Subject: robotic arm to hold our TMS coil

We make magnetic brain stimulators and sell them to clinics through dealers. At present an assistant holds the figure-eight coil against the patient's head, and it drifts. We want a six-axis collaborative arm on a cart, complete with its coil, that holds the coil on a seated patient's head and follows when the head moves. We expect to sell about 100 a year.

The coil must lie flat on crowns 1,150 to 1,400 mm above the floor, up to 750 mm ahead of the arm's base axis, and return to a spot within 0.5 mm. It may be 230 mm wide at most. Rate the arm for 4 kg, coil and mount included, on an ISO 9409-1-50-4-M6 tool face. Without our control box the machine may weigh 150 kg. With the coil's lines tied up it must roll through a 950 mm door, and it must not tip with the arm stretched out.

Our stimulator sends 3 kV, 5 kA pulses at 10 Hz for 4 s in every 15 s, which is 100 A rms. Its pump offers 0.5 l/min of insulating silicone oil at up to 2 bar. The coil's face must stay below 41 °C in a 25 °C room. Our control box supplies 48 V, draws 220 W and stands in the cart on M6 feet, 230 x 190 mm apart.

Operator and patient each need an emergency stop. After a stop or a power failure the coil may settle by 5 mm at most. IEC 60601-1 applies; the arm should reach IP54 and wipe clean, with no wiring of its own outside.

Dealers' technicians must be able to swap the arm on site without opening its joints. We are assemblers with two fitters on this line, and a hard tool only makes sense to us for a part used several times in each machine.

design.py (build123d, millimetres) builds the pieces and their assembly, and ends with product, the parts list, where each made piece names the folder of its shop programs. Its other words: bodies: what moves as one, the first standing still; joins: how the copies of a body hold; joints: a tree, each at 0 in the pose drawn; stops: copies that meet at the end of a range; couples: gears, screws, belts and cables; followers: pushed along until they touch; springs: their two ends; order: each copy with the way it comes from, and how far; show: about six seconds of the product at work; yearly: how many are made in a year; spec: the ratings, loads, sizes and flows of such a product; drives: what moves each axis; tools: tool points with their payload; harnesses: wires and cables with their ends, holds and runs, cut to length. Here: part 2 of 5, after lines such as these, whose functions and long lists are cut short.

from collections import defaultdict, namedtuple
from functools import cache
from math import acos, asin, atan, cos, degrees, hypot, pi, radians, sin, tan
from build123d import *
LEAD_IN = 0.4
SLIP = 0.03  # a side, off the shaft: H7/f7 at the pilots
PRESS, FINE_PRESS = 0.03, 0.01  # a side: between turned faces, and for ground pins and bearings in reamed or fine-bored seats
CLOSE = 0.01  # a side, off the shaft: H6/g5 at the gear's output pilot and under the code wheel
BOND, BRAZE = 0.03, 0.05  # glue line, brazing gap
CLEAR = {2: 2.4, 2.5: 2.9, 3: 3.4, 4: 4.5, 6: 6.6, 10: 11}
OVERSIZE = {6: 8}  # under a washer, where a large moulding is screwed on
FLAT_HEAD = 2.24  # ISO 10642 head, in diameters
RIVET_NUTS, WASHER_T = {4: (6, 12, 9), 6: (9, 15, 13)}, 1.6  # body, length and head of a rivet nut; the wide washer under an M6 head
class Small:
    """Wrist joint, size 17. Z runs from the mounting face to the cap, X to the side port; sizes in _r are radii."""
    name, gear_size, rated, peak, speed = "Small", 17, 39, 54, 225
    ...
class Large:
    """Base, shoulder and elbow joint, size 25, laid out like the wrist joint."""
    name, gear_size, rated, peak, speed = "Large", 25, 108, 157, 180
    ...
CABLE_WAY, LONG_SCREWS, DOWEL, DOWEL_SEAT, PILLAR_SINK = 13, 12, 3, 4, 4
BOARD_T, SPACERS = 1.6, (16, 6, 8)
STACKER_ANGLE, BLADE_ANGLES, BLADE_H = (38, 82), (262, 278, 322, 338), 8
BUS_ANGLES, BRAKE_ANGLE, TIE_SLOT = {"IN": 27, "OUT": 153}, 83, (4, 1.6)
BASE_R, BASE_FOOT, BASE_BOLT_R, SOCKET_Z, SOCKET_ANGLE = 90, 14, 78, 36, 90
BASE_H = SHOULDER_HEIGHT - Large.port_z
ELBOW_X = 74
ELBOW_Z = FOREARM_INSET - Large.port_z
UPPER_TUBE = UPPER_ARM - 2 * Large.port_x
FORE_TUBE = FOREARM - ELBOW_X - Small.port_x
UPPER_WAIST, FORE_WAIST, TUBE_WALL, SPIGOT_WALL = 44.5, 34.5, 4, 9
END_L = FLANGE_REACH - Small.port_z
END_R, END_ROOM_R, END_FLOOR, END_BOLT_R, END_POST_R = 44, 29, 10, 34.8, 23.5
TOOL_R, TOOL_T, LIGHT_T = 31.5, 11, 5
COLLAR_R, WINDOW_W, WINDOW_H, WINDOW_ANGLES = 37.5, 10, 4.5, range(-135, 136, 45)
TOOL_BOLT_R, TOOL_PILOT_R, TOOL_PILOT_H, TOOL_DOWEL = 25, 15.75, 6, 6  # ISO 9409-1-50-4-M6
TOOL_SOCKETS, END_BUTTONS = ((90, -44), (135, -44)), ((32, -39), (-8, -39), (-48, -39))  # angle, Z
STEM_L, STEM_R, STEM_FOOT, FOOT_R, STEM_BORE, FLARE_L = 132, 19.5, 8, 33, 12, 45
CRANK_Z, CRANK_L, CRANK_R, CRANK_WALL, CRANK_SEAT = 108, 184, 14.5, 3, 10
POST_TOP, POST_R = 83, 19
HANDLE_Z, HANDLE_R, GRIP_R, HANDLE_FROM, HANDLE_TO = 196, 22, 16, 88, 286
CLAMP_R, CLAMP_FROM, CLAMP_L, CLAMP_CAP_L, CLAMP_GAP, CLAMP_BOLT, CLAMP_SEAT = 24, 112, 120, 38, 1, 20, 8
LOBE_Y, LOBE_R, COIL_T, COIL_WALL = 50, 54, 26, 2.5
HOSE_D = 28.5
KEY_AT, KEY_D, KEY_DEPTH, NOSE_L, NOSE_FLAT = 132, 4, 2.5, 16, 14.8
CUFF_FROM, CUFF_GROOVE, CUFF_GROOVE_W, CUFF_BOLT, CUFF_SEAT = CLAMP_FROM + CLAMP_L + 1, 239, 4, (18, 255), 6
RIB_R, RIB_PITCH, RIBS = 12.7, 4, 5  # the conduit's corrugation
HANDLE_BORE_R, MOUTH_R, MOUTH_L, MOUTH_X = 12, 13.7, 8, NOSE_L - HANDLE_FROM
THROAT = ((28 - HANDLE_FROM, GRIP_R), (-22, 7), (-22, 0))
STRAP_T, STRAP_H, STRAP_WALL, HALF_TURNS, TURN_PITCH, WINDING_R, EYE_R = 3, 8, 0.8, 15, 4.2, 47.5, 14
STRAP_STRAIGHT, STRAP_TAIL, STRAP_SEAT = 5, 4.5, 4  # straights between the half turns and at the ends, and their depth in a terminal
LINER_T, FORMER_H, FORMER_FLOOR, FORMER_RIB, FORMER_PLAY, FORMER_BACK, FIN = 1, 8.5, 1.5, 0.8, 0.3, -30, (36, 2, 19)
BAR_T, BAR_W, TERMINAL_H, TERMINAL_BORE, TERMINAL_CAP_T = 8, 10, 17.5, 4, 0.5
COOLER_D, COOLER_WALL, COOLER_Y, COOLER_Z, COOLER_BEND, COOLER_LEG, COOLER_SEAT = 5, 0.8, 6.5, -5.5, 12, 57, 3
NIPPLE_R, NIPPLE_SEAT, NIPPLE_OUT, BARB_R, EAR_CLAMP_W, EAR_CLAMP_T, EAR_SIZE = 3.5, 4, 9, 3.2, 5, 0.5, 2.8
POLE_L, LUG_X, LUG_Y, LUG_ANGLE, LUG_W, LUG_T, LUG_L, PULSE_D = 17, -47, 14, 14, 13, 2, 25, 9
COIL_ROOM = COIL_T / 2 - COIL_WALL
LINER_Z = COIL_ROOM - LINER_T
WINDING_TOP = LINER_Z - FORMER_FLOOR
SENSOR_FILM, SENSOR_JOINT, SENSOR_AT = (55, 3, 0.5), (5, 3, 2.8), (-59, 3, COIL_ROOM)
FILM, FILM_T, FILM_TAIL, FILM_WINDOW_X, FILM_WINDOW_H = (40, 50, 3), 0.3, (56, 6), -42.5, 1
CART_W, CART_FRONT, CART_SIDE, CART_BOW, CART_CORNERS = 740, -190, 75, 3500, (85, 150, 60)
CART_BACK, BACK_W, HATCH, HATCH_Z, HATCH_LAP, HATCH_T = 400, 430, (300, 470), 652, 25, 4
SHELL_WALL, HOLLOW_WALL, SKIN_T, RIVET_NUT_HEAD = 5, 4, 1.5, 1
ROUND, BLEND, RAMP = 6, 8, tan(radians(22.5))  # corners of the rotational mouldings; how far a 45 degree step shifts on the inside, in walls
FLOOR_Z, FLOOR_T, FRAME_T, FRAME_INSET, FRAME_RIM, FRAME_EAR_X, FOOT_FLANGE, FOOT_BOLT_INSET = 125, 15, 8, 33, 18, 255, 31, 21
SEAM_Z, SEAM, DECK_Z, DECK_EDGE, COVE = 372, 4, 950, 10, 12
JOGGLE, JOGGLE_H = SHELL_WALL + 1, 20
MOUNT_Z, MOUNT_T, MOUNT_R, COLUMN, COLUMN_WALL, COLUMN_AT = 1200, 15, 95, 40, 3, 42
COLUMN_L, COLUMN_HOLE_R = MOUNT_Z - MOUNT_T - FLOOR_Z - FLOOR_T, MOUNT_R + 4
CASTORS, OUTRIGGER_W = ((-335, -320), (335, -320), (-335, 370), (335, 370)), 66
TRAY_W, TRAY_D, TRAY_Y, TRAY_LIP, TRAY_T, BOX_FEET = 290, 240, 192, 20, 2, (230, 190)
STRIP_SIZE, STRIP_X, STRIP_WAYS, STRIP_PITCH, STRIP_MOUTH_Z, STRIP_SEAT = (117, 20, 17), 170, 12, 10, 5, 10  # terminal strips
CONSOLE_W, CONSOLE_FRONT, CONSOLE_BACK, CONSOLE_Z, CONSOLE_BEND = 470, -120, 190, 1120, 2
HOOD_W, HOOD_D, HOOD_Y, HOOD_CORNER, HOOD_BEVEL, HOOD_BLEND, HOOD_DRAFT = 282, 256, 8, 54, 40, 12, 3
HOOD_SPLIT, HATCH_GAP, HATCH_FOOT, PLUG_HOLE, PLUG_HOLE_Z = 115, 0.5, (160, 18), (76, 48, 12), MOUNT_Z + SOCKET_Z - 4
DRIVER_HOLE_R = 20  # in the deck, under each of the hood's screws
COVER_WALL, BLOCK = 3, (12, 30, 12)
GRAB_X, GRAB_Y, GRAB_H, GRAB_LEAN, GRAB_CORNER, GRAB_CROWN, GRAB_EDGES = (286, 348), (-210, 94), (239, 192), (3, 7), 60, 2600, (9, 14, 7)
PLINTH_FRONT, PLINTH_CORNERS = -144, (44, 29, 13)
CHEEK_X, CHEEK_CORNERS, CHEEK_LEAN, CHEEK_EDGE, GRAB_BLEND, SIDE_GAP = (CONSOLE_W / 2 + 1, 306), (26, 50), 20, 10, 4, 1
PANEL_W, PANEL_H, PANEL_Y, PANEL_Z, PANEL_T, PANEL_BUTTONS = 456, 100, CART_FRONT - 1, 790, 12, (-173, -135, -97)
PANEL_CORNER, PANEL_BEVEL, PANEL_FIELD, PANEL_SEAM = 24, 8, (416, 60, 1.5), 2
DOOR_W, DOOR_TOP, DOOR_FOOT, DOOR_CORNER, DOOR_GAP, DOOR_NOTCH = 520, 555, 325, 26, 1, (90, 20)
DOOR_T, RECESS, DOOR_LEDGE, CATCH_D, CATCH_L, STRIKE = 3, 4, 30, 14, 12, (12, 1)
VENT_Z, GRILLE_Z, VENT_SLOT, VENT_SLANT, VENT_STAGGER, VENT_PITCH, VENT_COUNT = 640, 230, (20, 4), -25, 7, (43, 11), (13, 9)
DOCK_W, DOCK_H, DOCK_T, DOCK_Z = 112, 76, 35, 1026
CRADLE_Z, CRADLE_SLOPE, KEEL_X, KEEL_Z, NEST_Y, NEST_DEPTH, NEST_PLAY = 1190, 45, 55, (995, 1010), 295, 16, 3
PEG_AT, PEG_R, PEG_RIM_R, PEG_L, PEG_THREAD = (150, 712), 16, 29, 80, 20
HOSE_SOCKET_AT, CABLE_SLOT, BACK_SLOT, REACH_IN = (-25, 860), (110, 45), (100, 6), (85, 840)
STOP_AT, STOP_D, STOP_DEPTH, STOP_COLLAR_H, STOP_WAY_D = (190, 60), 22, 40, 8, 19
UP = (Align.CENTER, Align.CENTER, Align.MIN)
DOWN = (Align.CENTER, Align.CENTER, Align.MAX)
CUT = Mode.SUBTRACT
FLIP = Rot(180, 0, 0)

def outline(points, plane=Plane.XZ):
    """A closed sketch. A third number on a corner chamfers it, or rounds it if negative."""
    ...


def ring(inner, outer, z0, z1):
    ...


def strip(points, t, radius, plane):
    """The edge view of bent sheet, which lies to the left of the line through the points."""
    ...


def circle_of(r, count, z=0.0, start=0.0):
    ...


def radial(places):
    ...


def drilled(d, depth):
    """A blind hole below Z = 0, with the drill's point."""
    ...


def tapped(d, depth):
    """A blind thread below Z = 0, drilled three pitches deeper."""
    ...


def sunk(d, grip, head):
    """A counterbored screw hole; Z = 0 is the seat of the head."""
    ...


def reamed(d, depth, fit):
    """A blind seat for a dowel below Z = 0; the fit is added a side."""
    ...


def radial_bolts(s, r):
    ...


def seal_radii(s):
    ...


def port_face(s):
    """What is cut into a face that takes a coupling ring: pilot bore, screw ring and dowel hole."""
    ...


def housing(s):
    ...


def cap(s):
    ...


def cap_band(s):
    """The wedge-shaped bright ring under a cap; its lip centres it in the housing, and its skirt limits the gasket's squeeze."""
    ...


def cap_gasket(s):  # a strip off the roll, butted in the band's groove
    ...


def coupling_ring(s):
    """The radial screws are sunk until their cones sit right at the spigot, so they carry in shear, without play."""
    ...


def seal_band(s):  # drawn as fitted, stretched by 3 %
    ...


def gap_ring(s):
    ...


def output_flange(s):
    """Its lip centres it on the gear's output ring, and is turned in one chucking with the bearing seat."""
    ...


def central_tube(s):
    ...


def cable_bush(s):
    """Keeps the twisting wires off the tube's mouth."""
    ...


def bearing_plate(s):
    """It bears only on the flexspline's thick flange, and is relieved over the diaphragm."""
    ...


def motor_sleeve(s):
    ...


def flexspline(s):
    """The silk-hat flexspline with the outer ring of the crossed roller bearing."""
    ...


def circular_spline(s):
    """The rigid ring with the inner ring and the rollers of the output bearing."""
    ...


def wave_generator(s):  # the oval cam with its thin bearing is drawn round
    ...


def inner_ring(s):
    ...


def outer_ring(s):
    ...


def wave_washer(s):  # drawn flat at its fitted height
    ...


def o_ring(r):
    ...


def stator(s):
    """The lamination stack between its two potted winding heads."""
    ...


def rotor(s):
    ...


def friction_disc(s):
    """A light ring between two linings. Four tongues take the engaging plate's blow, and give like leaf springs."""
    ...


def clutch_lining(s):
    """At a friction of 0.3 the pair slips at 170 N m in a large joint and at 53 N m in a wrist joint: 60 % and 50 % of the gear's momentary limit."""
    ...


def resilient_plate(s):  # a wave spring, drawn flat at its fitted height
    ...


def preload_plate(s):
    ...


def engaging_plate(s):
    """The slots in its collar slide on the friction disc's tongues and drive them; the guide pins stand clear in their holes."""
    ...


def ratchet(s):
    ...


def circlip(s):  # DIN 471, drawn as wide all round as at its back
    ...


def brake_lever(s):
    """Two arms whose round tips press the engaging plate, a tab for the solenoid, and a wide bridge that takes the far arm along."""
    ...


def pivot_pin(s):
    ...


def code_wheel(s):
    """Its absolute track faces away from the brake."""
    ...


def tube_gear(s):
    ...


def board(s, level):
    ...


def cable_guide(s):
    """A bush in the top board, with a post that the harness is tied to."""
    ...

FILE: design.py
def make_blade_terminal():
    with BuildPart() as p:  # DIN 46244 tab, 4.8 x 0.8
        extrude(outline([(-3, 0), (3, 0), (3, 1.5), (2.4, 1.5), (2.4, BLADE_H, 0.8), (-2.4, BLADE_H, 0.8), (-2.4, 1.5), (-3, 1.5)]), amount=0.4, both=True)
        with Locations(Pos(0, 0, BLADE_H - 3) * Rot(90, 0, 0)):
            Hole(0.7)
    return p.part


# ==== The joint's pieces in both sizes

def make_large_housing():
    return housing(Large)


def make_small_housing():
    return housing(Small)


def make_large_cap():
    return cap(Large)


def make_small_cap():
    return cap(Small)


def make_large_cap_band():
    return cap_band(Large)


def make_small_cap_band():
    return cap_band(Small)


def make_large_cap_gasket():
    return cap_gasket(Large)


def make_small_cap_gasket():
    return cap_gasket(Small)


def make_large_coupling_ring():
    return coupling_ring(Large)


def make_small_coupling_ring():
    return coupling_ring(Small)


def make_large_link_ring():
    return coupling_ring(Large)


def make_small_link_ring():
    return coupling_ring(Small)


def make_large_seal_band():
    return seal_band(Large)


def make_small_seal_band():
    return seal_band(Small)


def make_large_gap_ring():
    return gap_ring(Large)


def make_small_gap_ring():
    return gap_ring(Small)


def make_large_output_flange():
    return output_flange(Large)


def make_small_output_flange():
    return output_flange(Small)


def make_large_central_tube():
    return central_tube(Large)


def make_small_central_tube():
    return central_tube(Small)


def make_large_cable_bush():
    return cable_bush(Large)


def make_small_cable_bush():
    return cable_bush(Small)


def make_large_bearing_plate():
    return bearing_plate(Large)


def make_small_bearing_plate():
    return bearing_plate(Small)


def make_large_motor_sleeve():
    return motor_sleeve(Large)


def make_small_motor_sleeve():
    return motor_sleeve(Small)


def make_large_flexspline():
    return flexspline(Large)


def make_small_flexspline():
    return flexspline(Small)


def make_large_circular_spline():
    return circular_spline(Large)


def make_small_circular_spline():
    return circular_spline(Small)


def make_large_wave_generator():
    return wave_generator(Large)


def make_small_wave_generator():
    return wave_generator(Small)


def make_large_bearing_inner_ring():
    return inner_ring(Large)


def make_small_bearing_inner_ring():
    return inner_ring(Small)


def make_large_bearing_outer_ring():
    return outer_ring(Large)


def make_small_bearing_outer_ring():
    return outer_ring(Small)


def make_large_wave_washer():
    return wave_washer(Large)


def make_small_wave_washer():
    return wave_washer(Small)


def make_large_flange_o_ring():
    return o_ring(seal_radii(Large)[0])


def make_small_flange_o_ring():
    return o_ring(seal_radii(Small)[0])


def make_large_plate_o_ring():
    return o_ring(seal_radii(Large)[1])


def make_small_plate_o_ring():
    return o_ring(seal_radii(Small)[1])


def make_large_stator():
    return stator(Large)


def make_small_stator():
    return stator(Small)


def make_large_rotor():
    return rotor(Large)


def make_small_rotor():
    return rotor(Small)


def make_large_friction_disc():
    return friction_disc(Large)


def make_small_friction_disc():
    return friction_disc(Small)


def make_large_clutch_lining():
    return clutch_lining(Large)


def make_small_clutch_lining():
    return clutch_lining(Small)


def make_large_resilient_plate():
    return resilient_plate(Large)


def make_small_resilient_plate():
    return resilient_plate(Small)


def make_large_preload_plate():
    return preload_plate(Large)


def make_small_preload_plate():
    return preload_plate(Small)


def make_large_engaging_plate():
    return engaging_plate(Large)


def make_small_engaging_plate():
    return engaging_plate(Small)


def make_large_ratchet():
    return ratchet(Large)


def make_small_ratchet():
    return ratchet(Small)


def make_large_circlip():
    return circlip(Large)


def make_small_circlip():
    return circlip(Small)


def make_large_brake_lever():
    return brake_lever(Large)


def make_small_brake_lever():
    return brake_lever(Small)


def make_large_pivot_pin():
    return pivot_pin(Large)


def make_small_pivot_pin():
    return pivot_pin(Small)


def make_large_code_wheel():
    return code_wheel(Large)


def make_small_code_wheel():
    return code_wheel(Small)


def make_large_tube_gear():
    return tube_gear(Large)


def make_small_tube_gear():
    return tube_gear(Small)


def make_large_encoder_board():
    return board(Large, 0)


def make_small_encoder_board():
    return board(Small, 0)


def make_large_power_board():
    return board(Large, 1)


def make_small_power_board():
    return board(Small, 1)


def make_large_control_board():
    return board(Large, 2)


def make_small_control_board():
    return board(Small, 2)


def make_large_cable_guide():
    return cable_guide(Large)


def make_small_cable_guide():
    return cable_guide(Small)


# ==== Standard parts

def hex_socket(across, z):
    with BuildSketch(Plane.XY.offset(z)) as sketch:
        RegularPolygon(across / 2, 6, major_radius=False)
    return sketch.sketch


def cap_screw(d, length):  # ISO 4762
    head, key = {2: (3.8, 1.5), 2.5: (4.5, 2), 3: (5.5, 2.5), 4: (7, 3), 5: (8.5, 4), 6: (10, 5), 10: (16, 8)}[d]
    with BuildPart() as p:
        revolve(outline([(0, -length), (d / 2, -length, 0.12 * d), (d / 2, 0), (head / 2, 0), (head / 2, d, 0.1 * d), (0, d)]), Axis.Z)
        extrude(hex_socket(key, d), amount=-0.55 * d, mode=CUT)
    return p.part


def button_screw(d, length):  # ISO 7380
    with BuildPart() as p:
        with BuildSketch(Plane.XZ):
            with BuildLine():
                Polyline((0.4 * d, 0.55 * d), (0, 0.55 * d), (0, -length), (d / 2, -length), (d / 2, 0), (0.95 * d, 0), (0.95 * d, 0.08 * d))
                ThreePointArc((0.95 * d, 0.08 * d), (0.72 * d, 0.37 * d), (0.4 * d, 0.55 * d))
            make_face()
        revolve(axis=Axis.Z)
        extrude(hex_socket((d + 1) / 2, 0.55 * d), amount=-0.35 * d, mode=CUT)
    return p.part


def countersunk_screw(d, length):  # ISO 10642
    head = FLAT_HEAD * d / 2
    with BuildPart() as p:
        revolve(outline([(0, -length), (d / 2, -length, 0.1 * d), (d / 2, d / 2 - head), (head, 0), (0, 0)]), Axis.Z)
        extrude(hex_socket((d + 1) / 2, 0), amount=-0.4 * d, mode=CUT)
    return p.part


def set_screw(d, length):  # ISO 4026
    with BuildPart() as p:
        revolve(outline([(0, -length), (d / 2, -length, 0.12 * d), (d / 2, 0), (0, 0)]), Axis.Z)
        extrude(hex_socket(0.45 * d, 0), amount=-0.6 * d, mode=CUT)
    return p.part


def dowel(d, length):  # ISO 2338
    with BuildPart() as p:
        revolve(outline([(0, 0), (d / 2, 0, 0.2), (d / 2, length, 0.2), (0, length)]), Axis.Z)
    return p.part


def spacer(length):
    with BuildPart() as p:
        extrude(hex_socket(5, 0), amount=length)
        Cylinder(1.5, 6, align=DOWN)
        with Locations((0, 0, length)):
            Cylinder(1.5, 5.2, align=DOWN, mode=CUT)
    return p.part


def make_flange_nut():  # DIN 6923 M4
    with BuildPart() as p:
        extrude(hex_socket(7, 0), amount=-4.6)
        Cylinder(5, 1, align=DOWN)
        Hole(2)
    return p.part


def insert(d, length):
    with BuildPart() as p:
        revolve(ring(d / 2, d / 2 + 0.5, -length, 0), Axis.Z)
    return p.part


def rivet_nut(d):  # without the bulge that setting raises behind the wall
    across, length, head = RIVET_NUTS[d]
    with BuildPart() as p:
        Cylinder(across / 2, length, align=DOWN)
        Cylinder(head / 2, RIVET_NUT_HEAD, align=UP)
        Hole(d / 2)
    return p.part


def make_wide_washer():  # ISO 7093 M6
    with BuildPart() as p:
        revolve(ring(3.2, 9, 0, WASHER_T), Axis.Z)
    return p.part


# ==== Base and links

def base_socket_seat():
    return Rot(0, 0, SOCKET_ANGLE) * Pos(Large.neck_r - 2, 0, SOCKET_Z) * Rot(0, 90, 0)


def base_bolts(z):
    return circle_of(BASE_BOLT_R, 4, z, -22.5)


def base_dowels(z):
    return circle_of(BASE_BOLT_R, 2, z)


def make_base():
    r = Large.neck_r + 0.5
    with BuildPart() as p:
        revolve(outline([(r - 8, 0, 1), (BASE_R, 0, 0.5), (BASE_R, BASE_FOOT, 1), (r, BASE_FOOT, -5), (r, BASE_H), (r - 16, BASE_H),
                         (r - 16, BASE_H - 14), (r - 8, BASE_H - 18)]), Axis.Z)
        with Locations((0, 0, BASE_H)):
            add(port_face(Large), mode=CUT)
        with Locations(base_bolts(0)):
            Hole(CLEAR[10] / 2)
        with Locations(base_dowels(0)):
            Hole(3.05)
        with Locations(base_socket_seat()):
            Cylinder(14, 5, align=UP, mode=CUT)
            Cylinder(10, 12, align=DOWN, mode=CUT)
    return p.part


def make_base_socket():  # M23 receptacle with an M20 x 1.5 thread
    with BuildPart() as p:
        revolve(outline([(0, -9), (10, -9), (10, 0), (13, 0), (13, 4), (11.5, 4), (11.5, 20), (9.5, 20), (9.5, 8), (0, 8)]), Axis.Z)
    return p.part


def tube_outside(s, length, waist):
    """Half section of a waisted link with a spigot at each end."""
    shoulder, spigot, r = s.skin[0][1], s.spigot_r - SLIP, s.neck_r + 0.5
    with BuildSketch(Plane.XZ) as sketch:
        with BuildLine():
            flare = (r - 0.2 * (r - waist), shoulder + 0.2 * (length / 2 - shoulder))
            Polyline((0, length / 2), (0, 0), (spigot - LEAD_IN, 0), (spigot, LEAD_IN), (spigot, shoulder), (r, shoulder))
            TangentArc((r, shoulder), flare, tangent=(0, 1))
            mirror(about=Plane.XZ.offset(-length / 2))
            ThreePointArc(flare, (waist, length / 2), (flare[0], length - flare[1]))
        make_face()
    return sketch.sketch


def tube_inside(s, length, waist, past=0.0):
    """Half section of its cored hollow."""
    shoulder, neck, r = s.skin[0][1], s.spigot_r - SPIGOT_WALL, s.neck_r + 0.5
    flare = (r - 0.2 * (r - waist) - TUBE_WALL, shoulder + 0.2 * (length / 2 - shoulder))
    with BuildSketch(Plane.XZ) as sketch:
        with BuildLine():
            Polyline((0, length / 2), (0, -past), (neck, -past), (neck, shoulder), (flare[0] + 1.5, shoulder + 12), flare)
            mirror(about=Plane.XZ.offset(-length / 2))
            ThreePointArc(flare, (waist - TUBE_WALL, length / 2), (flare[0], length - flare[1]))
        make_face()
        fillet([v for v in sketch.vertices() if v.X > 1 and shoulder - 1 < min(v.Y, length - v.Y) < shoulder + 13], 5)
    return sketch.sketch


def link_tube(s, length, waist):
    with BuildPart() as p:
        revolve(tube_outside(s, length, waist), Axis.Z)
        revolve(tube_inside(s, length, waist), Axis.Z, mode=CUT)
        with Locations(Pos(), Pos(0, 0, length) * FLIP):
            with Locations(radial_bolts(s, s.spigot_r)):
                Cylinder(s.screw / 2, SPIGOT_WALL + 1, align=DOWN, mode=CUT)
    return p.part


def make_upper_arm():
    return link_tube(Large, UPPER_TUBE, UPPER_WAIST)


def make_forearm():
    return link_tube(Small, FORE_TUBE, FORE_WAIST)


ELBOW_PORT = Plane((ELBOW_X, 0, -ELBOW_Z), x_dir=(0, 0, -1), z_dir=(1, 0, 0)).location
# Round sections of the elbow, each from its inner to its outer point (x, depth)
ELBOW_SKIN = (((Large.neck_r, 0), (-Large.neck_r, 0)), ((57.5, 3), (-54, 29)), ((59.5, 6), (-41, 56)), ((62.5, 8), (-17, 77)),
              ((66, 9), (12, 89)), ((70, 9.5), (43, 94)), ((ELBOW_X, ELBOW_Z - Small.neck_r), (ELBOW_X, ELBOW_Z + Small.neck_r)))
ELBOW_BORES = (43, 30)
ELBOW_ROOM = (((ELBOW_BORES[0], 0), (-ELBOW_BORES[0], 0)), ((47, 12), (-36, 53)), ((59, 20), (15, 84)),
              ((ELBOW_X, ELBOW_Z - ELBOW_BORES[1]), (ELBOW_X, ELBOW_Z + ELBOW_BORES[1])))


@cache
def elbow_body(rows):
    with BuildPart() as p:
        for (x0, d0), (x1, d1) in rows:
            across = Vector(x0 - x1, 0, d1 - d0)
            with BuildSketch(Plane(((x0 + x1) / 2, 0, -(d0 + d1) / 2), x_dir=across, z_dir=Vector(0, 1, 0).cross(across))):
                Circle(across.length / 2)
        loft()
    return p.part


def make_elbow():
    with BuildPart() as p:
        add(elbow_body(ELBOW_SKIN))
        add(elbow_body(ELBOW_ROOM), mode=CUT)
        add(port_face(Large), mode=CUT)
        with Locations(ELBOW_PORT):
            add(port_face(Small), mode=CUT)
    return p.part


# ==== End module

END_PORT = Pos(0, 0, -END_L) * FLIP
IO_TIE = Rot(0, 0, 70) * Pos(-14, 0)


def end_seats(spots):
    return radial([Rot(0, 0, angle) * Pos(END_R - 1.5, 0, z) for angle, z in spots])


def end_bolts(z):
    return circle_of(END_BOLT_R, 8, z, 22.5)


def end_dowel(z):
    return Pos(-END_BOLT_R, 0, z)


def tool_bolts(z):
    return circle_of(TOOL_BOLT_R, 4, z, 45)


def end_posts(z):
    return circle_of(END_POST_R, 3, z, 60)


def make_end_body():
    """Its collar carries the tool flange, and lets the lamps' light out through windows."""
    front, floor = -TOOL_T - LIGHT_T, END_FLOOR - END_L
    with BuildPart() as p:
        revolve(outline([(10, -END_L), (END_R, -END_L, 1), (END_R, front - 10), (END_R - 1.5, front), (COLLAR_R, front),
                         (COLLAR_R, -TOOL_T, LEAD_IN), (END_ROOM_R, -TOOL_T, LEAD_IN), (END_ROOM_R, floor), (10, floor, 1)]), Axis.Z)
        with Locations(END_PORT):
            add(port_face(Small), mode=CUT)
        with Locations(end_bolts(-TOOL_T)):
            add(tapped(3, 11), mode=CUT)
        with Locations(end_dowel(-TOOL_T)):
            add(reamed(DOWEL, DOWEL_SEAT, -FINE_PRESS), mode=CUT)
        with Locations([Rot(0, 0, angle) * Pos(END_BOLT_R, 0, -TOOL_T) for angle in WINDOW_ANGLES]):
            Box(2 * WINDOW_W, WINDOW_W, WINDOW_H, align=DOWN, mode=CUT)
        with Locations(end_posts(floor)):
            Cylinder(1.5, END_FLOOR, align=DOWN, mode=CUT)
        with Locations(end_seats(TOOL_SOCKETS + END_BUTTONS)):
            Cylinder(6.5, 3, align=UP, mode=CUT)
            Cylinder(4, END_R - END_ROOM_R, align=DOWN, mode=CUT)
    return p.part


def make_light_ring():
    back, front, bore = -TOOL_T - LIGHT_T, -TOOL_T - 0.1, COLLAR_R + 0.1
    with BuildPart() as p:
        revolve(outline([(bore, back, LEAD_IN), (END_R - 1.5, back), (END_R - 2, front), (bore, front)]), Axis.Z)
    return p.part


def make_tool_flange():  # ISO 9409-1-50-4-M6
    pilot = END_ROOM_R - SLIP
    with BuildPart() as p:
        revolve(outline([(0, -TOOL_T - 2), (pilot, -TOOL_T - 2, LEAD_IN), (pilot, -TOOL_T), (END_R - 2, -TOOL_T), (END_R - 2, 2 - TOOL_T),
                         (END_R - 5, 5 - TOOL_T), (TOOL_R, 5 - TOOL_T), (TOOL_R, 0, 0.5), (TOOL_PILOT_R, 0, 0.5), (TOOL_PILOT_R, -TOOL_PILOT_H), (0, -TOOL_PILOT_H)]), Axis.Z)
        with Locations(tool_bolts(0)):
            Hole(3)
        with Locations((TOOL_BOLT_R, 0, 0)):
            add(reamed(TOOL_DOWEL, 6, 0), mode=CUT)  # 6 H7
        with Locations(end_dowel(0)):  # right through the ledge
            Hole(DOWEL / 2 + CLOSE)
        with Locations(end_bolts(-9)):
            add(sunk(3, TOOL_T, 6), mode=CUT)
    return p.part


def io_board_outline():
    with BuildSketch() as sketch:
        Circle(END_ROOM_R - 1)
        Circle(10, mode=CUT)
        with Locations(IO_TIE):
            SlotOverall(*TIE_SLOT, rotation=90, mode=CUT)
        with Locations(end_posts(0)):
            Circle(1.6, mode=CUT)
    return sketch.sketch


def make_io_board():
    with BuildPart() as p:
        extrude(io_board_outline(), amount=BOARD_T)
    return p.part


def make_tool_socket():  # M8 socket and its dust cap as one piece
    with BuildPart() as p:
        revolve(outline([(0, -8), (4, -8), (4, 0), (5, 0), (5, 6, 1), (0, 6)]), Axis.Z)
    return p.part


def make_end_button():  # body and key as one piece
    with BuildPart() as p:
        revolve(outline([(0, -8), (4, -8), (4, 0), (6.2, 0), (6.2, 1.8, 0.5), (4.5, 1.8), (4.5, 2.6, 0.5), (0, 2.6)]), Axis.Z)
    return p.part


# ==== Cranked bracket, handle clamp and coil

def make_bracket_foot():
    pilot = TOOL_PILOT_R - SLIP
    with BuildPart() as p:
        with BuildSketch(Plane.XZ):
            with BuildLine():
                Polyline((STEM_R, FLARE_L), (STEM_BORE, FLARE_L), (STEM_BORE, -4), (pilot - 0.5, -4), (pilot, -3.5), (pilot, 0), (FOOT_R, 0), (FOOT_R, STEM_FOOT))
                TangentArc((STEM_R, FLARE_L), (FOOT_R, STEM_FOOT), tangent=(0, -1))
            make_face()
        revolve(axis=Axis.Z)
        with Locations(tool_bolts(STEM_FOOT - 2)):
            Hole(CLEAR[6] / 2)
            Cylinder(5.25, FLARE_L, align=UP, mode=CUT)
        with Locations(Pos(TOOL_BOLT_R, 0, 0) * FLIP):
            add(reamed(TOOL_DOWEL, 6, -FINE_PRESS), mode=CUT)
    return p.part


def make_bracket_stem():
    with BuildPart() as p:
        revolve(outline([(0, FLARE_L - 10), (STEM_BORE - 0.1, FLARE_L - 10, 1), (STEM_BORE - 0.1, FLARE_L), (STEM_R, FLARE_L), (STEM_R, STEM_L, 2),
                         (0, STEM_L)]), Axis.Z)
        with Locations(Pos(-CRANK_SEAT, 0, CRANK_Z) * Rot(0, -90, 0)):
            Cylinder(CRANK_R + 0.1, STEM_R, align=UP, mode=CUT)
    return p.part


def make_bracket_arm():
    with BuildPart() as p:
        with BuildSketch(Plane.YZ.offset(-CRANK_SEAT)):
            with Locations((0, CRANK_Z)):
                Circle(CRANK_R)
                Circle(CRANK_R - CRANK_WALL, mode=CUT)
        extrude(amount=2 * CRANK_SEAT - CRANK_L)
    return p.part


def make_bracket_post():
    foot = HANDLE_Z - GRIP_R - 3
    with BuildPart() as p:
        revolve(outline([(0, POST_TOP), (POST_R, POST_TOP, 2), (POST_R, foot, 0.5), (0, foot)]), Axis.Z)
        with Locations((0, 0, foot)):
            add(drilled(2 * STEM_BORE, FLARE_L), mode=CUT)
        with Locations(Pos(CRANK_SEAT, 0, CRANK_Z) * Rot(0, 90, 0)):
            Cylinder(CRANK_R + 0.1, POST_R, align=UP, mode=CUT)
    return p.part


def clamp_seats():
    return [Pos(-CLAMP_FROM - CLAMP_L * (k + 0.5) / 3, 0, HANDLE_Z) for k in range(3)]


def clamp_bolts(z):
    return [Pos(0, y, z) for y in (-CLAMP_BOLT, CLAMP_BOLT)]


def make_clamp_saddle():
    with BuildPart() as p:
        with BuildSketch(Plane.YZ.offset(-CLAMP_FROM)):
            with Locations((0, HANDLE_Z)):
                Circle(CLAMP_R)
                Circle(GRIP_R, mode=CUT)
        extrude(amount=-CLAMP_L)
        split(bisect_by=Plane.XY.offset(HANDLE_Z - CLAMP_GAP / 2), keep=Keep.BOTTOM)
        with Locations((-CRANK_L, 0, HANDLE_Z - GRIP_R - 3)):
            Cylinder(POST_R + 0.1, 10, align=DOWN, mode=CUT)
        with Locations(clamp_seats()):
            with Locations(clamp_bolts(0)):
                Cylinder(1.5, CLAMP_R, align=DOWN, mode=CUT)
        with Locations((-KEY_AT, 0, HANDLE_Z - GRIP_R + 1)):  # its pin sets the coil's roll and reach
            add(drilled(KEY_D - 2 * FINE_PRESS, DOWEL_SEAT + 1), mode=CUT)
    return p.part


def make_clamp_cap():
    with BuildPart() as p:
        with BuildSketch(Plane.YZ):
            Circle(CLAMP_R)
            Circle(GRIP_R, mode=CUT)
        extrude(amount=CLAMP_CAP_L / 2, both=True)
        split(bisect_by=Plane.XY.offset(CLAMP_GAP / 2), keep=Keep.TOP)
        with Locations(clamp_bolts(CLAMP_SEAT)):
            add(sunk(3, CLAMP_SEAT, CLAMP_R), mode=CUT)
    return p.part


HANDLE_SEAT = Pos(0, 0, HANDLE_Z) * Rot(0, -90, 0)


def make_coil_handle():
    nose, front, back = HANDLE_FROM - NOSE_L, CLAMP_FROM - 1, CUFF_FROM + 15
    with BuildPart() as p:
        revolve(outline([(HANDLE_BORE_R, nose + MOUTH_L), (MOUTH_R, nose), (GRIP_R - 0.15, nose, 0.5), (GRIP_R - 0.15, HANDLE_FROM),
                         (HANDLE_R, HANDLE_FROM), (HANDLE_R, front, 1), (GRIP_R, front), (GRIP_R, back, 0.5), (HANDLE_BORE_R, back, 1)]), Axis.Z)
        revolve(ring(GRIP_R - 1.5, GRIP_R, CUFF_GROOVE, CUFF_GROOVE + CUFF_GROOVE_W), Axis.Z, mode=CUT)
        with Locations(circle_of(NOSE_FLAT + 2, 2, nose)):  # two flats clock the coil's case
            Box(4, 20, NOSE_L - 1, align=UP, mode=CUT)
        with Locations(radial(circle_of(GRIP_R, 1, KEY_AT, 180))):  # for the saddle's pin
            Cylinder(KEY_D / 2, KEY_DEPTH, align=DOWN, mode=CUT)
    return p.part


def cuff_bolt(side, y):
    return Pos(side * CUFF_BOLT[0], y, CUFF_BOLT[1]) * Rot(-90 * side, 0, 0)


def make_hose_cuff():
    """One of two like halves. Its ribs lie in the handle's groove and in the conduit's corrugation, and take the hose's pull."""
    step, bore = CUFF_FROM + 15.3, GRIP_R + 0.05
    with BuildPart() as p:
        revolve(outline([(bore, CUFF_FROM, 0.5), (HANDLE_R + 2, CUFF_FROM, 1.5), (HANDLE_R + 2, CUFF_FROM + 18), (HOSE_D / 2 + 3, HANDLE_TO),
                         (HOSE_D / 2, HANDLE_TO, 1), (HOSE_D / 2, step), (bore, step)]), Axis.Z)
        revolve(ring(GRIP_R - 1.3, bore, CUFF_GROOVE + 0.2, CUFF_GROOVE + CUFF_GROOVE_W - 0.2), Axis.Z)
        for k in range(RIBS):
            revolve(ring(RIB_R, HOSE_D / 2, step + RIB_PITCH * (k + 1) - 1.4, step + RIB_PITCH * (k + 1)), Axis.Z)
        split(bisect_by=Plane.XZ.offset(-CLAMP_GAP / 4), keep=Keep.BOTTOM)
        with Locations(cuff_bolt(1, CUFF_SEAT)):
            add(sunk(3, CUFF_SEAT, HANDLE_R), mode=CUT)
        with Locations(cuff_bolt(-1, 0)):
            Cylinder(2, 7.5, align=DOWN, mode=CUT)
    return p.part


def coil_outline(inset):
    """Two lobes and the web that runs back to the handle."""
    with BuildSketch() as sketch:
        with Locations((0, -LOBE_Y), (0, LOBE_Y)):
            Circle(LOBE_R - inset)
        Polygon((42 - inset, -LOBE_Y), (42 - inset, LOBE_Y), (-30, LOBE_Y + 22 - 1.6 * inset),
                (12 + inset - HANDLE_FROM, 14 - inset / 2), (12 + inset - HANDLE_FROM, inset / 2 - 14), (-30, 1.6 * inset - LOBE_Y - 22), align=None)
        fillet([v for v in sketch.vertices() if v.X > 20 - HANDLE_FROM and abs(abs(v.Y) - LOBE_Y) > 0.01], 15 + inset)
    return sketch.sketch

def coil_half(edge):
    """Half of the coil's case, from the seam at Z = 0 upward."""
    with BuildPart() as p:
        extrude(coil_outline(0), amount=COIL_T / 2)
        fillet(p.edges().group_by(Axis.Z)[-1], edge)
        neck = [(-HANDLE_FROM, 0), (-HANDLE_FROM, HANDLE_R), (18 - HANDLE_FROM, HANDLE_R, -30), (-20, 10), (-20, 0)]
        revolve(outline(neck, Plane.XY), Axis.X, 180)
        extrude(coil_outline(COIL_WALL), amount=COIL_T / 2 - COIL_WALL, mode=CUT)
        revolve(outline([(-HANDLE_FROM, 0), (-HANDLE_FROM, GRIP_R), *THROAT], Plane.XY), Axis.X, mode=CUT)
        with Locations((NOSE_L / 2 + 1 - HANDLE_FROM, 0, NOSE_FLAT + 0.1)):  # lies on the handle's flat
            Box(NOSE_L - 2, 14, 2, align=UP)
    return p.part


def make_coil_shell():
    with BuildPart() as p:
        add(coil_half(4))
        x, face, roof = FILM_WINDOW_X, COIL_T / 2, COIL_T / 2 + FILM_WINDOW_H
        window = [(0, face), (0, HANDLE_R), (x - 1, HANDLE_R), (x - 1, roof), (-FILM_TAIL[0], roof), (-FILM_TAIL[0], 0), (x + 1, 0), (x + 1, face)]
        extrude(outline(window), amount=FILM_TAIL[1] / 2 + 0.5, both=True, mode=CUT)  # the contact sensor's tail is sealed in here
        with Locations(SENSOR_AT):  # for the thermistor
            Box(SENSOR_FILM[0] + 1, SENSOR_FILM[1] + 1, SENSOR_FILM[2] + 0.1, align=(Align.MIN, Align.CENTER, Align.MIN), mode=CUT)
    return p.part


def make_coil_lid():
    return coil_half(5)


def make_coil_liner():  # a second barrier as far as the handle; the head and both sensors lie on its one side, all live parts on the other
    with BuildPart() as p:
        extrude(coil_outline(COIL_WALL + FORMER_PLAY), amount=LINER_T)
        split(bisect_by=Plane.YZ.offset(MOUTH_X + FORMER_PLAY), keep=Keep.TOP)
    return p.part


def winding_radii():
    """Half turns of one lobe, which follow a quarter turn from the middle of the coil."""
    return [*(WINDING_R - TURN_PITCH * k / 2 for k in range(1, HALF_TURNS)), EYE_R]


TERMINAL_X = WINDING_R - 2 * sum(r * (-1) ** k for k, r in enumerate(winding_radii()))
WINDING_Y, CROSSING = hypot(WINDING_R, STRAP_STRAIGHT / 2), degrees(atan(STRAP_STRAIGHT / 2 / WINDING_R))  # the middle straight is tangent to both lobes
WINDING_END = WINDING_Y + STRAP_STRAIGHT - STRAP_TAIL
TERMINAL_Y = WINDING_END + STRAP_SEAT - BAR_W / 2
COOLER_RISE = TERMINAL_Y - BAR_W / 2 + COOLER_SEAT - COOLER_Y
COOLER_LEGS = {"Cooling tube": COOLER_LEG + TERMINAL_X, "Long cooling tube": COOLER_LEG - TERMINAL_X}
WINDING_SEAT = Pos(0, 0, WINDING_TOP - STRAP_H / 2)
TERMINAL_SEATS = [Rot(0, 0, turn) * Pos(TERMINAL_X, TERMINAL_Y, WINDING_TOP) for turn in (0, 180)]
TERMINAL_SOCKET = Pos(0, -BAR_W / 2, COOLER_Z - WINDING_TOP) * Rot(90, 0, 0)
COOLER_SEATS = [Pos(side * TERMINAL_X, side * COOLER_Y, COOLER_Z) * Rot(90 - 90 * side, 0, 0) for side in (1, -1)]
NIPPLE_SEATS = [Pos(-COOLER_LEG, side * COOLER_Y, COOLER_Z) * Rot(0, -90, 0) for side in (1, -1)]
POLE_SEATS = [Pos(LUG_X, side * LUG_Y, COOLER_Z + BAR_T / 2) * Rot(0, 0, 90 - 90 * side) for side in (1, -1)]
POLE_BORE = Pos(BAR_W / 2, COOLER_Y - LUG_Y, -BAR_T / 2) * Rot(0, 90, 0)
LUG_SEATS = [Pos(seat.position) * Rot(0, 0, 180 + side * LUG_ANGLE) for seat, side in zip(POLE_SEATS, (1, -1))]  # X points along each pulse cable


def spiral(section):
    """A section led along both lobes."""
    with BuildPart() as p:
        for side in (1, -1):
            x, start = side * WINDING_R, Rot(0, 0, CROSSING) * (Plane.YZ.offset(side * STRAP_STRAIGHT / 2) * section)
            extrude(start, amount=-side * STRAP_STRAIGHT / 2)
            revolve(start, Axis((0, side * WINDING_Y, 0), (0, 0, 1)), 90 - CROSSING)
            for k, r in enumerate(winding_radii()):
                way, y = side * (-1) ** k, side * (WINDING_Y + STRAP_STRAIGHT * (1 - k % 2))
                start = Plane.XZ.offset(-y) * Pos(x, 0) * section
                extrude(start, amount=way * STRAP_STRAIGHT)
                revolve(start, Axis((x - way * r, y, 0), (0, 0, 1)), 180)
                x -= 2 * way * r
            extrude(Plane.XZ.offset(-y) * Pos(x, 0) * section, amount=side * STRAP_TAIL)
    return p.part


def strap(width, hollow=False):
    with BuildSketch() as section:
        Rectangle(width, STRAP_H)
        if hollow:
            Rectangle(width - 2 * STRAP_WALL, STRAP_H - 2 * STRAP_WALL, mode=CUT)
    return section.sketch


def make_coil_winding():
    """One soft, hollow copper conductor, wound as a figure of eight. Insulating silicone oil flows through it, 0.5 litres a minute."""
    return spiral(strap(STRAP_T, True))


@cache
def former_body():
    with BuildPart() as p:
        with BuildSketch(Plane.XY.offset(LINER_Z)):
            add(coil_outline(COIL_WALL + FORMER_PLAY))
            with BuildSketch(mode=CUT):  # room for the lugs
                with Locations((FORMER_BACK, 0)):
                    Rectangle(HANDLE_FROM, 2 * LOBE_Y, align=(Align.MAX, Align.CENTER))
                with Locations((0, -WINDING_Y), (0, WINDING_Y)):
                    Circle(WINDING_R + STRAP_T, mode=CUT)
        extrude(amount=-FORMER_H)
        with Locations((FORMER_BACK, 0, LINER_Z)):
            Box(*FIN, align=(Align.MAX, Align.CENTER, Align.MAX))
    return p.part


def make_coil_former():
    """Its groove holds the winding and parts the turns, its rim centres it in the shell, and its fin stands between the two poles."""
    with BuildPart() as p:
        add(former_body())
        with Locations(WINDING_SEAT):
            add(spiral(strap(TURN_PITCH - FORMER_RIB)), mode=CUT)
        with Locations([seat * Pos(0, 0, TERMINAL_CAP_T) for seat in TERMINAL_SEATS]):
            Box(BAR_T + 2 * FORMER_PLAY, BAR_W + 2 * FORMER_PLAY, FORMER_H, align=DOWN, mode=CUT)
    return p.part


def make_coil_terminal():  # leads current and coolant from the winding's end over its turns
    with BuildPart() as p:
        Box(BAR_T, BAR_W, TERMINAL_H, align=DOWN)
        add(drilled(TERMINAL_BORE, TERMINAL_H - 2.2), mode=CUT)
        Box(STRAP_T + 2 * BRAZE, BAR_W, STRAP_H + BRAZE, align=(Align.CENTER, Align.MIN, Align.MAX), mode=CUT)
        with Locations(TERMINAL_SOCKET):
            add(drilled(COOLER_D + 2 * BRAZE, COOLER_SEAT), mode=CUT)
    return p.part


def make_terminal_cap():
    with BuildPart() as p:
        Box(BAR_T, BAR_W, TERMINAL_CAP_T, align=UP)
    return p.part


def cooling_tube(leg, hollow):
    with BuildPart() as p:
        with BuildLine() as path:
            FilletPolyline((-leg, 0), (0, 0), (0, COOLER_RISE), radius=COOLER_BEND)
        with BuildSketch(Plane.YZ.offset(-leg)):
            Circle(COOLER_D / 2)
            if hollow:
                Circle(COOLER_D / 2 - COOLER_WALL, mode=CUT)
        sweep(path=path.wire())
    return p.part


def make_cooling_tube():
    return cooling_tube(COOLER_LEGS["Cooling tube"], True)


def make_long_cooling_tube():
    return cooling_tube(COOLER_LEGS["Long cooling tube"], True)


def make_pole_block():  # brazed round a cooling tube outside the turns, it takes a pulse cable's lug
    with BuildPart() as p:
        with Locations((0, COOLER_Y - LUG_Y - BAR_T / 2)):
            Box(BAR_W, POLE_L, BAR_T, align=(Align.CENTER, Align.MIN, Align.MAX))
        Hole(2.5)
        with Locations(POLE_BORE):
            Hole(COOLER_D / 2 + BRAZE)
    return p.part


def make_hose_nipple():  # its barb is drawn with the hose's end on it
    socket, bore = COOLER_D / 2 + BRAZE, COOLER_D / 2 - 1
    with BuildPart() as p:
        revolve(outline([(socket, -NIPPLE_SEAT, 0.3), (NIPPLE_R, -NIPPLE_SEAT), (NIPPLE_R, 1), (BARB_R, 1), (BARB_R, NIPPLE_OUT), (bore, NIPPLE_OUT),
                         (bore, 0), (socket, 0)]), Axis.Z)
    return p.part


def make_ear_clamp():  # its ear points away from the winding, where the pincers have room
    with BuildPart() as p:
        with BuildSketch(Plane.XY.offset(NIPPLE_OUT - 1.5)):
            Circle(BARB_R + EAR_CLAMP_T)
            Rectangle(BARB_R + EAR_SIZE, EAR_SIZE, align=(Align.MAX, Align.CENTER))
            Circle(BARB_R, mode=CUT)
        extrude(amount=-EAR_CLAMP_W)
    return p.part


def make_coil_potting():
    """Poured last, under vacuum, through the handle of the closed case: it buries every live part, lug and hose joint, and the cables' ends."""
    throat = [(MOUTH_X - MOUTH_L, 0), (MOUTH_X - MOUTH_L, HANDLE_BORE_R), (MOUTH_X, MOUTH_R), (MOUTH_X, GRIP_R), *THROAT]
    with BuildPart() as p:  # what runs into narrow gaps and round the sensors is left out
        extrude(Plane.XY.offset(-COIL_ROOM) * coil_outline(COIL_WALL), amount=2 * COIL_ROOM)
        split(bisect_by=Plane.YZ.offset(MOUTH_X), keep=Keep.TOP)
        revolve(outline(throat), Axis.X)
        split(bisect_by=Plane.XY.offset(LINER_Z), keep=Keep.BOTTOM)
        add(former_body(), mode=CUT)
        with Locations(WINDING_SEAT):
            add(spiral(strap(STRAP_T)), mode=CUT)
        with Locations(TERMINAL_SEATS):
            Box(BAR_T, BAR_W, TERMINAL_H, align=DOWN, mode=CUT)
        for seat, leg in zip(COOLER_SEATS, COOLER_LEGS.values()):
            with Locations(seat):
                add(cooling_tube(leg, False), mode=CUT)
        with Locations(POLE_SEATS):
            add(make_pole_block(), mode=CUT)
            Cylinder(2.5, BAR_T, align=DOWN, mode=CUT)
            with Locations(POLE_BORE):
                Cylinder(NIPPLE_R, BAR_W, align=DOWN, mode=CUT)
        with Locations(NIPPLE_SEATS):  # each nipple with its clamp and hose
            add(make_ear_clamp(), mode=CUT)
            with Locations((0, 0, -NIPPLE_SEAT)):
                Cylinder(BARB_R + EAR_CLAMP_T + 0.1, HANDLE_FROM, align=UP, mode=CUT)
        with Locations(LUG_SEATS):  # each lug with its screw and cable
            Cylinder(LUG_W / 2 + 0.3, PULSE_D + 1.5, align=UP, mode=CUT)
            Box(LUG_L + MOUTH_L + 3, PULSE_D + 1.5, PULSE_D + 1.5, align=(Align.MIN, Align.CENTER, Align.MIN), mode=CUT)
    return p.part


def make_coil_sensor():  # a film thermistor between liner and shell, under the middle of the coil
    with BuildPart() as p:
        Box(*SENSOR_FILM, align=(Align.MIN, Align.CENTER, Align.MIN))
        Box(*SENSOR_JOINT, align=(Align.MAX, Align.CENTER, Align.MIN))
    return p.part


def make_contact_sensor():  # a film on the coil's face, which measures how hard it lies on the head
    with BuildPart() as p:
        with BuildSketch():
            RectangleRounded(*FILM)
            Rectangle(*FILM_TAIL, align=(Align.MAX, Align.CENTER))
        extrude(amount=FILM_T)
    return p.part


# ==== Cart. Its pieces are drawn about the column's axis, at their height over the floor.

FRONT, BACK = Plane.XZ.offset(-PANEL_Y), Plane.XZ.offset(-CART_BACK)
PANEL_SEAT = FRONT.location * Pos(0, PANEL_Z)
SOCKET_SEAT = Plane.YZ.offset(CART_W / 2).location * Pos(HOSE_SOCKET_AT)
FRAME_Z, TRAY_Z = DECK_Z - SHELL_WALL - FRAME_T, SEAM_Z + FRAME_T / 2
SHELL_FOOT = FLOOR_Z + FLOOR_T


@cache
def cart_plan(z, inset):
    """A bowed front, two short flanks, and bowed sides that close in toward the back."""
    front = CART_FRONT + CART_BOW * (1 - cos(asin(CART_W / 2 / CART_BOW)))
    with BuildSketch(Plane.XY.offset(z)) as sketch:
        with BuildLine():
            Line((CART_W / 2, front), (CART_W / 2, CART_SIDE))
            RadiusArc((CART_W / 2, CART_SIDE), (BACK_W / 2, CART_BACK), -CART_BOW)
            mirror(about=Plane.YZ)
            Line((BACK_W / 2, CART_BACK), (-BACK_W / 2, CART_BACK))
            RadiusArc((-CART_W / 2, front), (CART_W / 2, front), -CART_BOW)
        make_face()
        for y, radius in zip((front, CART_SIDE, CART_BACK), CART_CORNERS):
            fillet(sketch.vertices().filter_by_position(Axis.Y, y - 1, y + 1), radius)
        if inset:
            offset(amount=-inset)
    return sketch.sketch


def skin_seat(*near):
    """The place on the cart's skin that lies nearest to a point. Z points outward, Y up."""
    outer, inner = (cart_plan(near[2], inset).wire().closest_points(Vector(near))[0] for inset in (0, SHELL_WALL))
    return Plane(outer, x_dir=Vector(0, 0, 1).cross(outer - inner), z_dir=outer - inner).location


def inside(points, plane, inset):
    """An outline, drawn in by a wall's thickness."""
    with BuildSketch(plane) as sketch:
        add(outline(points, Plane.XY))
        if inset:
            offset(amount=-inset, kind=Kind.INTERSECTION)
    return sketch.sketch


def columns(z=0.0):
    return [Pos(x, y, z) for x in (-COLUMN_AT, COLUMN_AT) for y in (-COLUMN_AT, COLUMN_AT)]


def both_sides(spots, z):
    return [Pos(side * x, y, z) for side in (-1, 1) for x, y in spots]


EARTH_AT = (0, 335)
GRAB_BOLTS = ((315, -105), (315, 30), (270, 140))
CONSOLE_BOLTS = ((180, CONSOLE_FRONT + 14), (180, CONSOLE_BACK - 14))
HATCH_BOLTS = ((HATCH_FOOT[0] / 2 - 15, HOOD_Y + (HOOD_D + HATCH_FOOT[1]) / 2),)
HOOD_BOLTS = tuple((HOOD_W / 2 - COVER_WALL - BLOCK[0] / 2 - BLOCK[2] * tan(radians(HOOD_DRAFT)), HOOD_Y + y) for y in (-55, 55))


def cradle_bolts(y):
    return [Pos(x, y, z) * Rot(90, 0, 0) for x in (-30, 30) for z in (KEEL_Z[0] + 30, CONSOLE_Z - 20)]


def foot_bolts(z):
    spots = both_sides(((200, CART_FRONT), (CART_W / 2, 20), (140, CART_BACK)), z)
    return [Pos((skin_seat(*spot.position) * Pos(0, 0, -FOOT_BOLT_INSET)).position) for spot in spots]


def tray_bolts(z):
    return both_sides(((TRAY_W / 2 - 25, CONSOLE_BOLTS[1][1]),), z) + [Pos(0, TRAY_Y + side * (TRAY_D / 2 - 20), z) for side in (-1, 1)]


def strip_seats(z):
    return both_sides(((STRIP_X, 0),), z)


def strip_bolts(seats):
    return [seat * Pos(side * (STRIP_WAYS / 2 - 1) * STRIP_PITCH, 0) for seat in seats for side in (-1, 1)]


def back_bolts(out):
    return [Pos(side * (HATCH[0] + HATCH_LAP) / 2, CART_BACK + out, HATCH_Z + row * (HATCH[1] / 2 - 15)) * Rot(-90, 0, 0) for side in (-1, 1) for row in (-1, 0, 1)]


def door_catches(depth):
    return [skin_seat(side * (DOOR_W - DOOR_LEDGE) / 2, CART_FRONT, z) * Pos(0, 0, -depth) for side in (-1, 1) for z in (SEAM_Z + 45, DOOR_TOP - 45)]


def dock_bolts(y):
    return [Pos(x, y, DOCK_Z) * Rot(-90, 0, 0) for x in (8 - DOCK_W / 2, DOCK_W / 2 - 8)]


def panel_bolts(y):
    return [Pos(x, y, PANEL_Z) * Rot(-90, 0, 0) for x in (28 - PANEL_W / 2, -60, 60, PANEL_W / 2 - 28)]


def make_floor_plate():  # its weight steadies the cart, and the lower shell stands on its rim
    with BuildPart() as p:
        extrude(cart_plan(FLOOR_Z, ROUND), amount=FLOOR_T)
        with BuildSketch(Plane.XY.offset(FLOOR_Z)):  # outriggers
            for x, y in CASTORS:
                SlotCenterPoint((0.7 * x, 0.7 * y), (x, y), OUTRIGGER_W)
        extrude(amount=FLOOR_T)
        with Locations([Pos(x, y, FLOOR_Z) for x, y in CASTORS]):
            Hole(6)
        with Locations(foot_bolts(SHELL_FOOT)):
            Hole(3)
    return p.part


def make_frame_plate():
    """A rim on spokes and cross bars, which the columns carry. The lower one takes the control box's tray, the upper one console and handles."""
    with BuildPart() as p:
        with BuildSketch():
            add(cart_plan(0, FRAME_INSET))
            with BuildSketch(mode=CUT):
                add(cart_plan(0, FRAME_INSET + FRAME_RIM))
                Rectangle(2 * FRAME_EAR_X, 2 * CART_BACK, mode=Mode.INTERSECT)
                Rectangle(170, 200, mode=CUT)
                Rectangle(CART_W, 40, mode=CUT)
                Rectangle(40, 2 * CART_BACK, mode=CUT)
                with Locations([(0, y) for _, y in CONSOLE_BOLTS]):
                    Rectangle(CART_W, 24, mode=CUT)
            with GridLocations(2 * COLUMN_AT + 1, 2 * COLUMN_AT + 1, 2, 2):  # the columns are clamped to the inner edges for welding
                RectangleRounded(COLUMN + 1, COLUMN + 1, COLUMN_WALL, mode=CUT)
        extrude(amount=FRAME_T)
        for places, d in (([*tray_bolts(0), Pos(EARTH_AT)], 4), (strip_bolts(strip_seats(0)), 3),
                          (both_sides(CONSOLE_BOLTS, 0), CLEAR[4]), (both_sides(GRAB_BOLTS, 0), OVERSIZE[6])):
            with Locations(places):
                Hole(d / 2)
    return p.part


def make_terminal_strip():
    with BuildPart() as p:
        Box(*STRIP_SIZE, align=UP)
        with Locations(strip_bolts([Pos(0, 0, STRIP_SIZE[2])])):
            CounterBoreHole(CLEAR[3] / 2, 3, STRIP_SIZE[2] - STRIP_SEAT)
        with Locations((0, 0, STRIP_SIZE[2])):
            with GridLocations(STRIP_PITCH, 11, STRIP_WAYS, 2):
                Hole(2.2, 5)
        with Locations([Rot(0, 0, turn) * Pos(0, -STRIP_SIZE[1] / 2, STRIP_MOUTH_Z) * Rot(90, 0, 0) for turn in (0, 180)]):
            with GridLocations(STRIP_PITCH, 0, STRIP_WAYS, 1):
                Hole(1.7, 8)
    return p.part


def make_handle_seat():  # takes a handle's load through the deck to the frame
    with BuildPart() as p:
        with BuildSketch():
            Polygon(*GRAB_BOLTS, align=None)
            offset(amount=12)
        extrude(amount=SHELL_WALL - RIVET_NUT_HEAD)
        with Locations(*GRAB_BOLTS):
            Hole(OVERSIZE[6] / 2)
    return p.part


def make_control_box_tray():  # the box comes in through the back, and is screwed down by its feet
    half = TRAY_W / 2
    with BuildPart() as p:
        extrude(strip([(-half, TRAY_LIP), (-half, 0), (half, 0), (half, TRAY_LIP)], TRAY_T, TRAY_T, Plane.XZ.offset(-TRAY_Y)), amount=TRAY_D / 2, both=True)
        with Locations(tray_bolts(0)):
            Hole(CLEAR[4] / 2)
        with Locations((0, TRAY_Y)):
            with GridLocations(*BOX_FEET, 2, 2):
                Hole(CLEAR[6] / 2)
    return p.part


def make_column():
    with BuildPart() as p:
        with BuildSketch():
            RectangleRounded(COLUMN, COLUMN, COLUMN_WALL + 1)
            offset(amount=-COLUMN_WALL, mode=CUT)
        extrude(amount=COLUMN_L)
    return p.part


def make_mounting_plate():
    with BuildPart() as p:
        Cylinder(MOUNT_R, MOUNT_T, align=DOWN)
        with Locations(base_bolts(0)):
            Hole(5)
        with Locations(base_dowels(0)):
            Hole(3 - FINE_PRESS)
    return p.part


def make_castor_fork():
    with BuildPart() as p:
        extrude(outline([(-28, FLOOR_Z - 12), (30, FLOOR_Z - 12), (44, 40, -8), (18, 40, -8)], Plane.YZ), amount=20, both=True)
        with Locations((0, 0, FLOOR_Z - 18)):
            Box(34, 200, 100, align=DOWN, mode=CUT)
        revolve(outline([(0, FLOOR_Z - 12), (27, FLOOR_Z - 12), (27, FLOOR_Z, 3), (6, FLOOR_Z), (6, FLOOR_Z + FLOOR_T), (0, FLOOR_Z + FLOOR_T)]), Axis.Z)
        extrude(outline([(26, 108), (85, 102), (85, 106), (26, 112)], Plane.YZ), amount=14, both=True)  # brake pedal
        with Locations(Pos(0, 30, 50) * Rot(0, 90, 0)):
            Cylinder(5, 40)
    return p.part


def make_castor_wheel():
    with BuildPart() as p:
        revolve(outline([(5, -16.5), (14, -16.5), (16, -8), (36, -8), (38, -15), (50, -15, -6), (50, 15, -6), (38, 15), (36, 8), (16, 8),
                         (14, 16.5), (5, 16.5)]), Axis.Z)
    return p.part


def door_outline(gap):
    with BuildSketch(FRONT) as sketch:
        with Locations((0, (DOOR_TOP + DOOR_FOOT) / 2)):
            RectangleRounded(DOOR_W - 2 * gap, DOOR_TOP - DOOR_FOOT - 2 * gap, max(DOOR_CORNER - gap, 2 * ROUND))
    return sketch.sketch


def vent_rows():
    """The slots of one column, about its middle; every other one is set off sideways."""
    return [Pos(0, VENT_PITCH[1] * (k - (VENT_COUNT[1] - 1) / 2)) * Rot(0, 0, VENT_SLANT) * Pos(VENT_STAGGER * (k % 2 - 0.5), 0) for k in range(VENT_COUNT[1])]


def vent_columns(z):
    return [Pos(VENT_PITCH[0] * (k - (VENT_COUNT[0] - 1) / 2), z) for k in range(VENT_COUNT[0])]


def vents(z):
    with BuildSketch(FRONT) as sketch:
        with Locations(vent_columns(z)):
            with Locations(vent_rows()):
                SlotOverall(*VENT_SLOT)
    return sketch.sketch


@cache
def cart_body(wall):
    """The shape that both shells share, from the floor plate to the deck, with the door's recess."""
    with BuildPart() as p:
        extrude(cart_plan(SHELL_FOOT + wall, wall), amount=DECK_Z - SHELL_FOOT - 2 * wall)
        fillet(p.edges().group_by(Axis.Z)[-1], DECK_EDGE - wall)
        fillet(p.edges().group_by(Axis.Z)[0], DECK_EDGE - wall)
        with BuildPart(mode=CUT) as recess:
            extrude(door_outline(-BLEND - wall), amount=CART_FRONT, both=True)
            extrude(cart_plan(0, wall + RECESS), amount=DECK_Z, mode=CUT)
            fillet(recess.edges(Select.NEW), BLEND + wall)
        fillet(p.edges(Select.NEW), BLEND - wall)
    return p.part


def side_plan(gap, front, start, *radii):
    """Where the right handle and its cheek stand on the deck, with a gap round them."""
    near, far, cheek, back = GRAB_X[0] - gap, GRAB_X[1] + gap, CHEEK_X[1] + gap, GRAB_Y[1] + gap
    corners = [(near, front), (far, front), (far, back), (cheek, back), (cheek, CONSOLE_BACK + gap), (start, CONSOLE_BACK + gap),
               (start, CONSOLE_FRONT - gap), (near, CONSOLE_FRONT - gap)]
    return outline([(*corner, -r) if r else corner for corner, r in zip(corners, radii)], Plane.XY)


def upper_body(wall):
    """The bowed front swells to a flat seat for the button panel. The deck sweeps up to each handle in a cove; the plinth within the cove is routed away."""
    inset, spread = 2 * SIDE_GAP + wall, PANEL_T - RAMP * wall
    front, back, tight = (radius - wall for radius in PLINTH_CORNERS)
    with BuildPart() as p:
        add(cart_body(wall))
        with BuildSketch(PANEL_SEAT * Pos(0, 0, -wall - PANEL_T)):
            RectangleRounded(PANEL_W + 2 * spread, PANEL_H + 2 * spread, PANEL_CORNER + spread)
        extrude(amount=PANEL_T + BLEND, taper=45)
        fillet(p.edges(Select.NEW), RECESS + wall)
        split(bisect_by=FRONT.offset(-wall), keep=Keep.BOTTOM)
        with BuildSketch(Plane.XY.offset(DECK_Z - wall)):
            add(side_plan(-inset, PLINTH_FRONT + wall, CHEEK_X[0] + inset, tight, front, back, 0, back, tight, tight, 0))
            mirror(about=Plane.YZ)
        extrude(amount=COVE + ROUND + 1)
        deck = p.faces().filter_by(Axis.Z).group_by(Axis.Z)[-2][0]
        fillet(deck.inner_wires().edges(), COVE + wall)
    return p.part


def lower_body(wall):
    """Its rim steps in, and locates the upper shell."""
    step = SEAM_Z - RAMP * wall
    with BuildPart() as p:
        add(cart_body(wall))
        with BuildPart(mode=CUT) as rebate:
            extrude(cart_plan(step - 2 * JOGGLE, -2 * JOGGLE), amount=DECK_Z)
            extrude(cart_plan(step - 2 * JOGGLE, wall + JOGGLE), amount=DECK_Z, mode=CUT)
            extrude(cart_plan(step - 2 * JOGGLE, wall - JOGGLE), amount=3 * JOGGLE, taper=45, mode=CUT)
            fillet(rebate.edges().filter_by_position(Axis.Z, step - 1, step + 1), RECESS + wall)
    return p.part


def deck_openings():
    with BuildSketch(Plane.XY.offset(FRAME_Z)) as sketch:
        add(side_plan(SIDE_GAP, GRAB_Y[0], CHEEK_X[0] - COVE - ROUND, *[ROUND] * 8))
        add(cart_plan(0, DECK_EDGE + HATCH_GAP), mode=Mode.INTERSECT)
        fillet(sketch.vertices().sort_by(Axis.Y)[0], 4)
        mirror(about=Plane.YZ)
        Circle(COLUMN_HOLE_R)
        with Locations(both_sides(HOOD_BOLTS, 0)):
            Circle(DRIVER_HOLE_R)
        with Locations(STOP_AT):
            Circle(STOP_WAY_D / 2)
    return sketch.sketch


def button_window():
    with BuildSketch(FRONT) as sketch:
        with Locations((PANEL_BUTTONS[1], PANEL_Z)):
            SlotOverall(110, 34)
    return sketch.sketch


def back_opening(lap):
    with BuildSketch(BACK) as sketch:
        with Locations((0, HATCH_Z)):
            RectangleRounded(HATCH[0] + 2 * lap, HATCH[1] + 2 * lap, 2 * ROUND + lap / 2)
    return sketch.sketch


def cable_slot():
    with BuildSketch(BACK) as sketch:
        with Locations((0, GRILLE_Z)):
            SlotOverall(*CABLE_SLOT)
    return sketch.sketch


def peg_seat():
    return skin_seat(PEG_AT[0], CART_FRONT, PEG_AT[1])
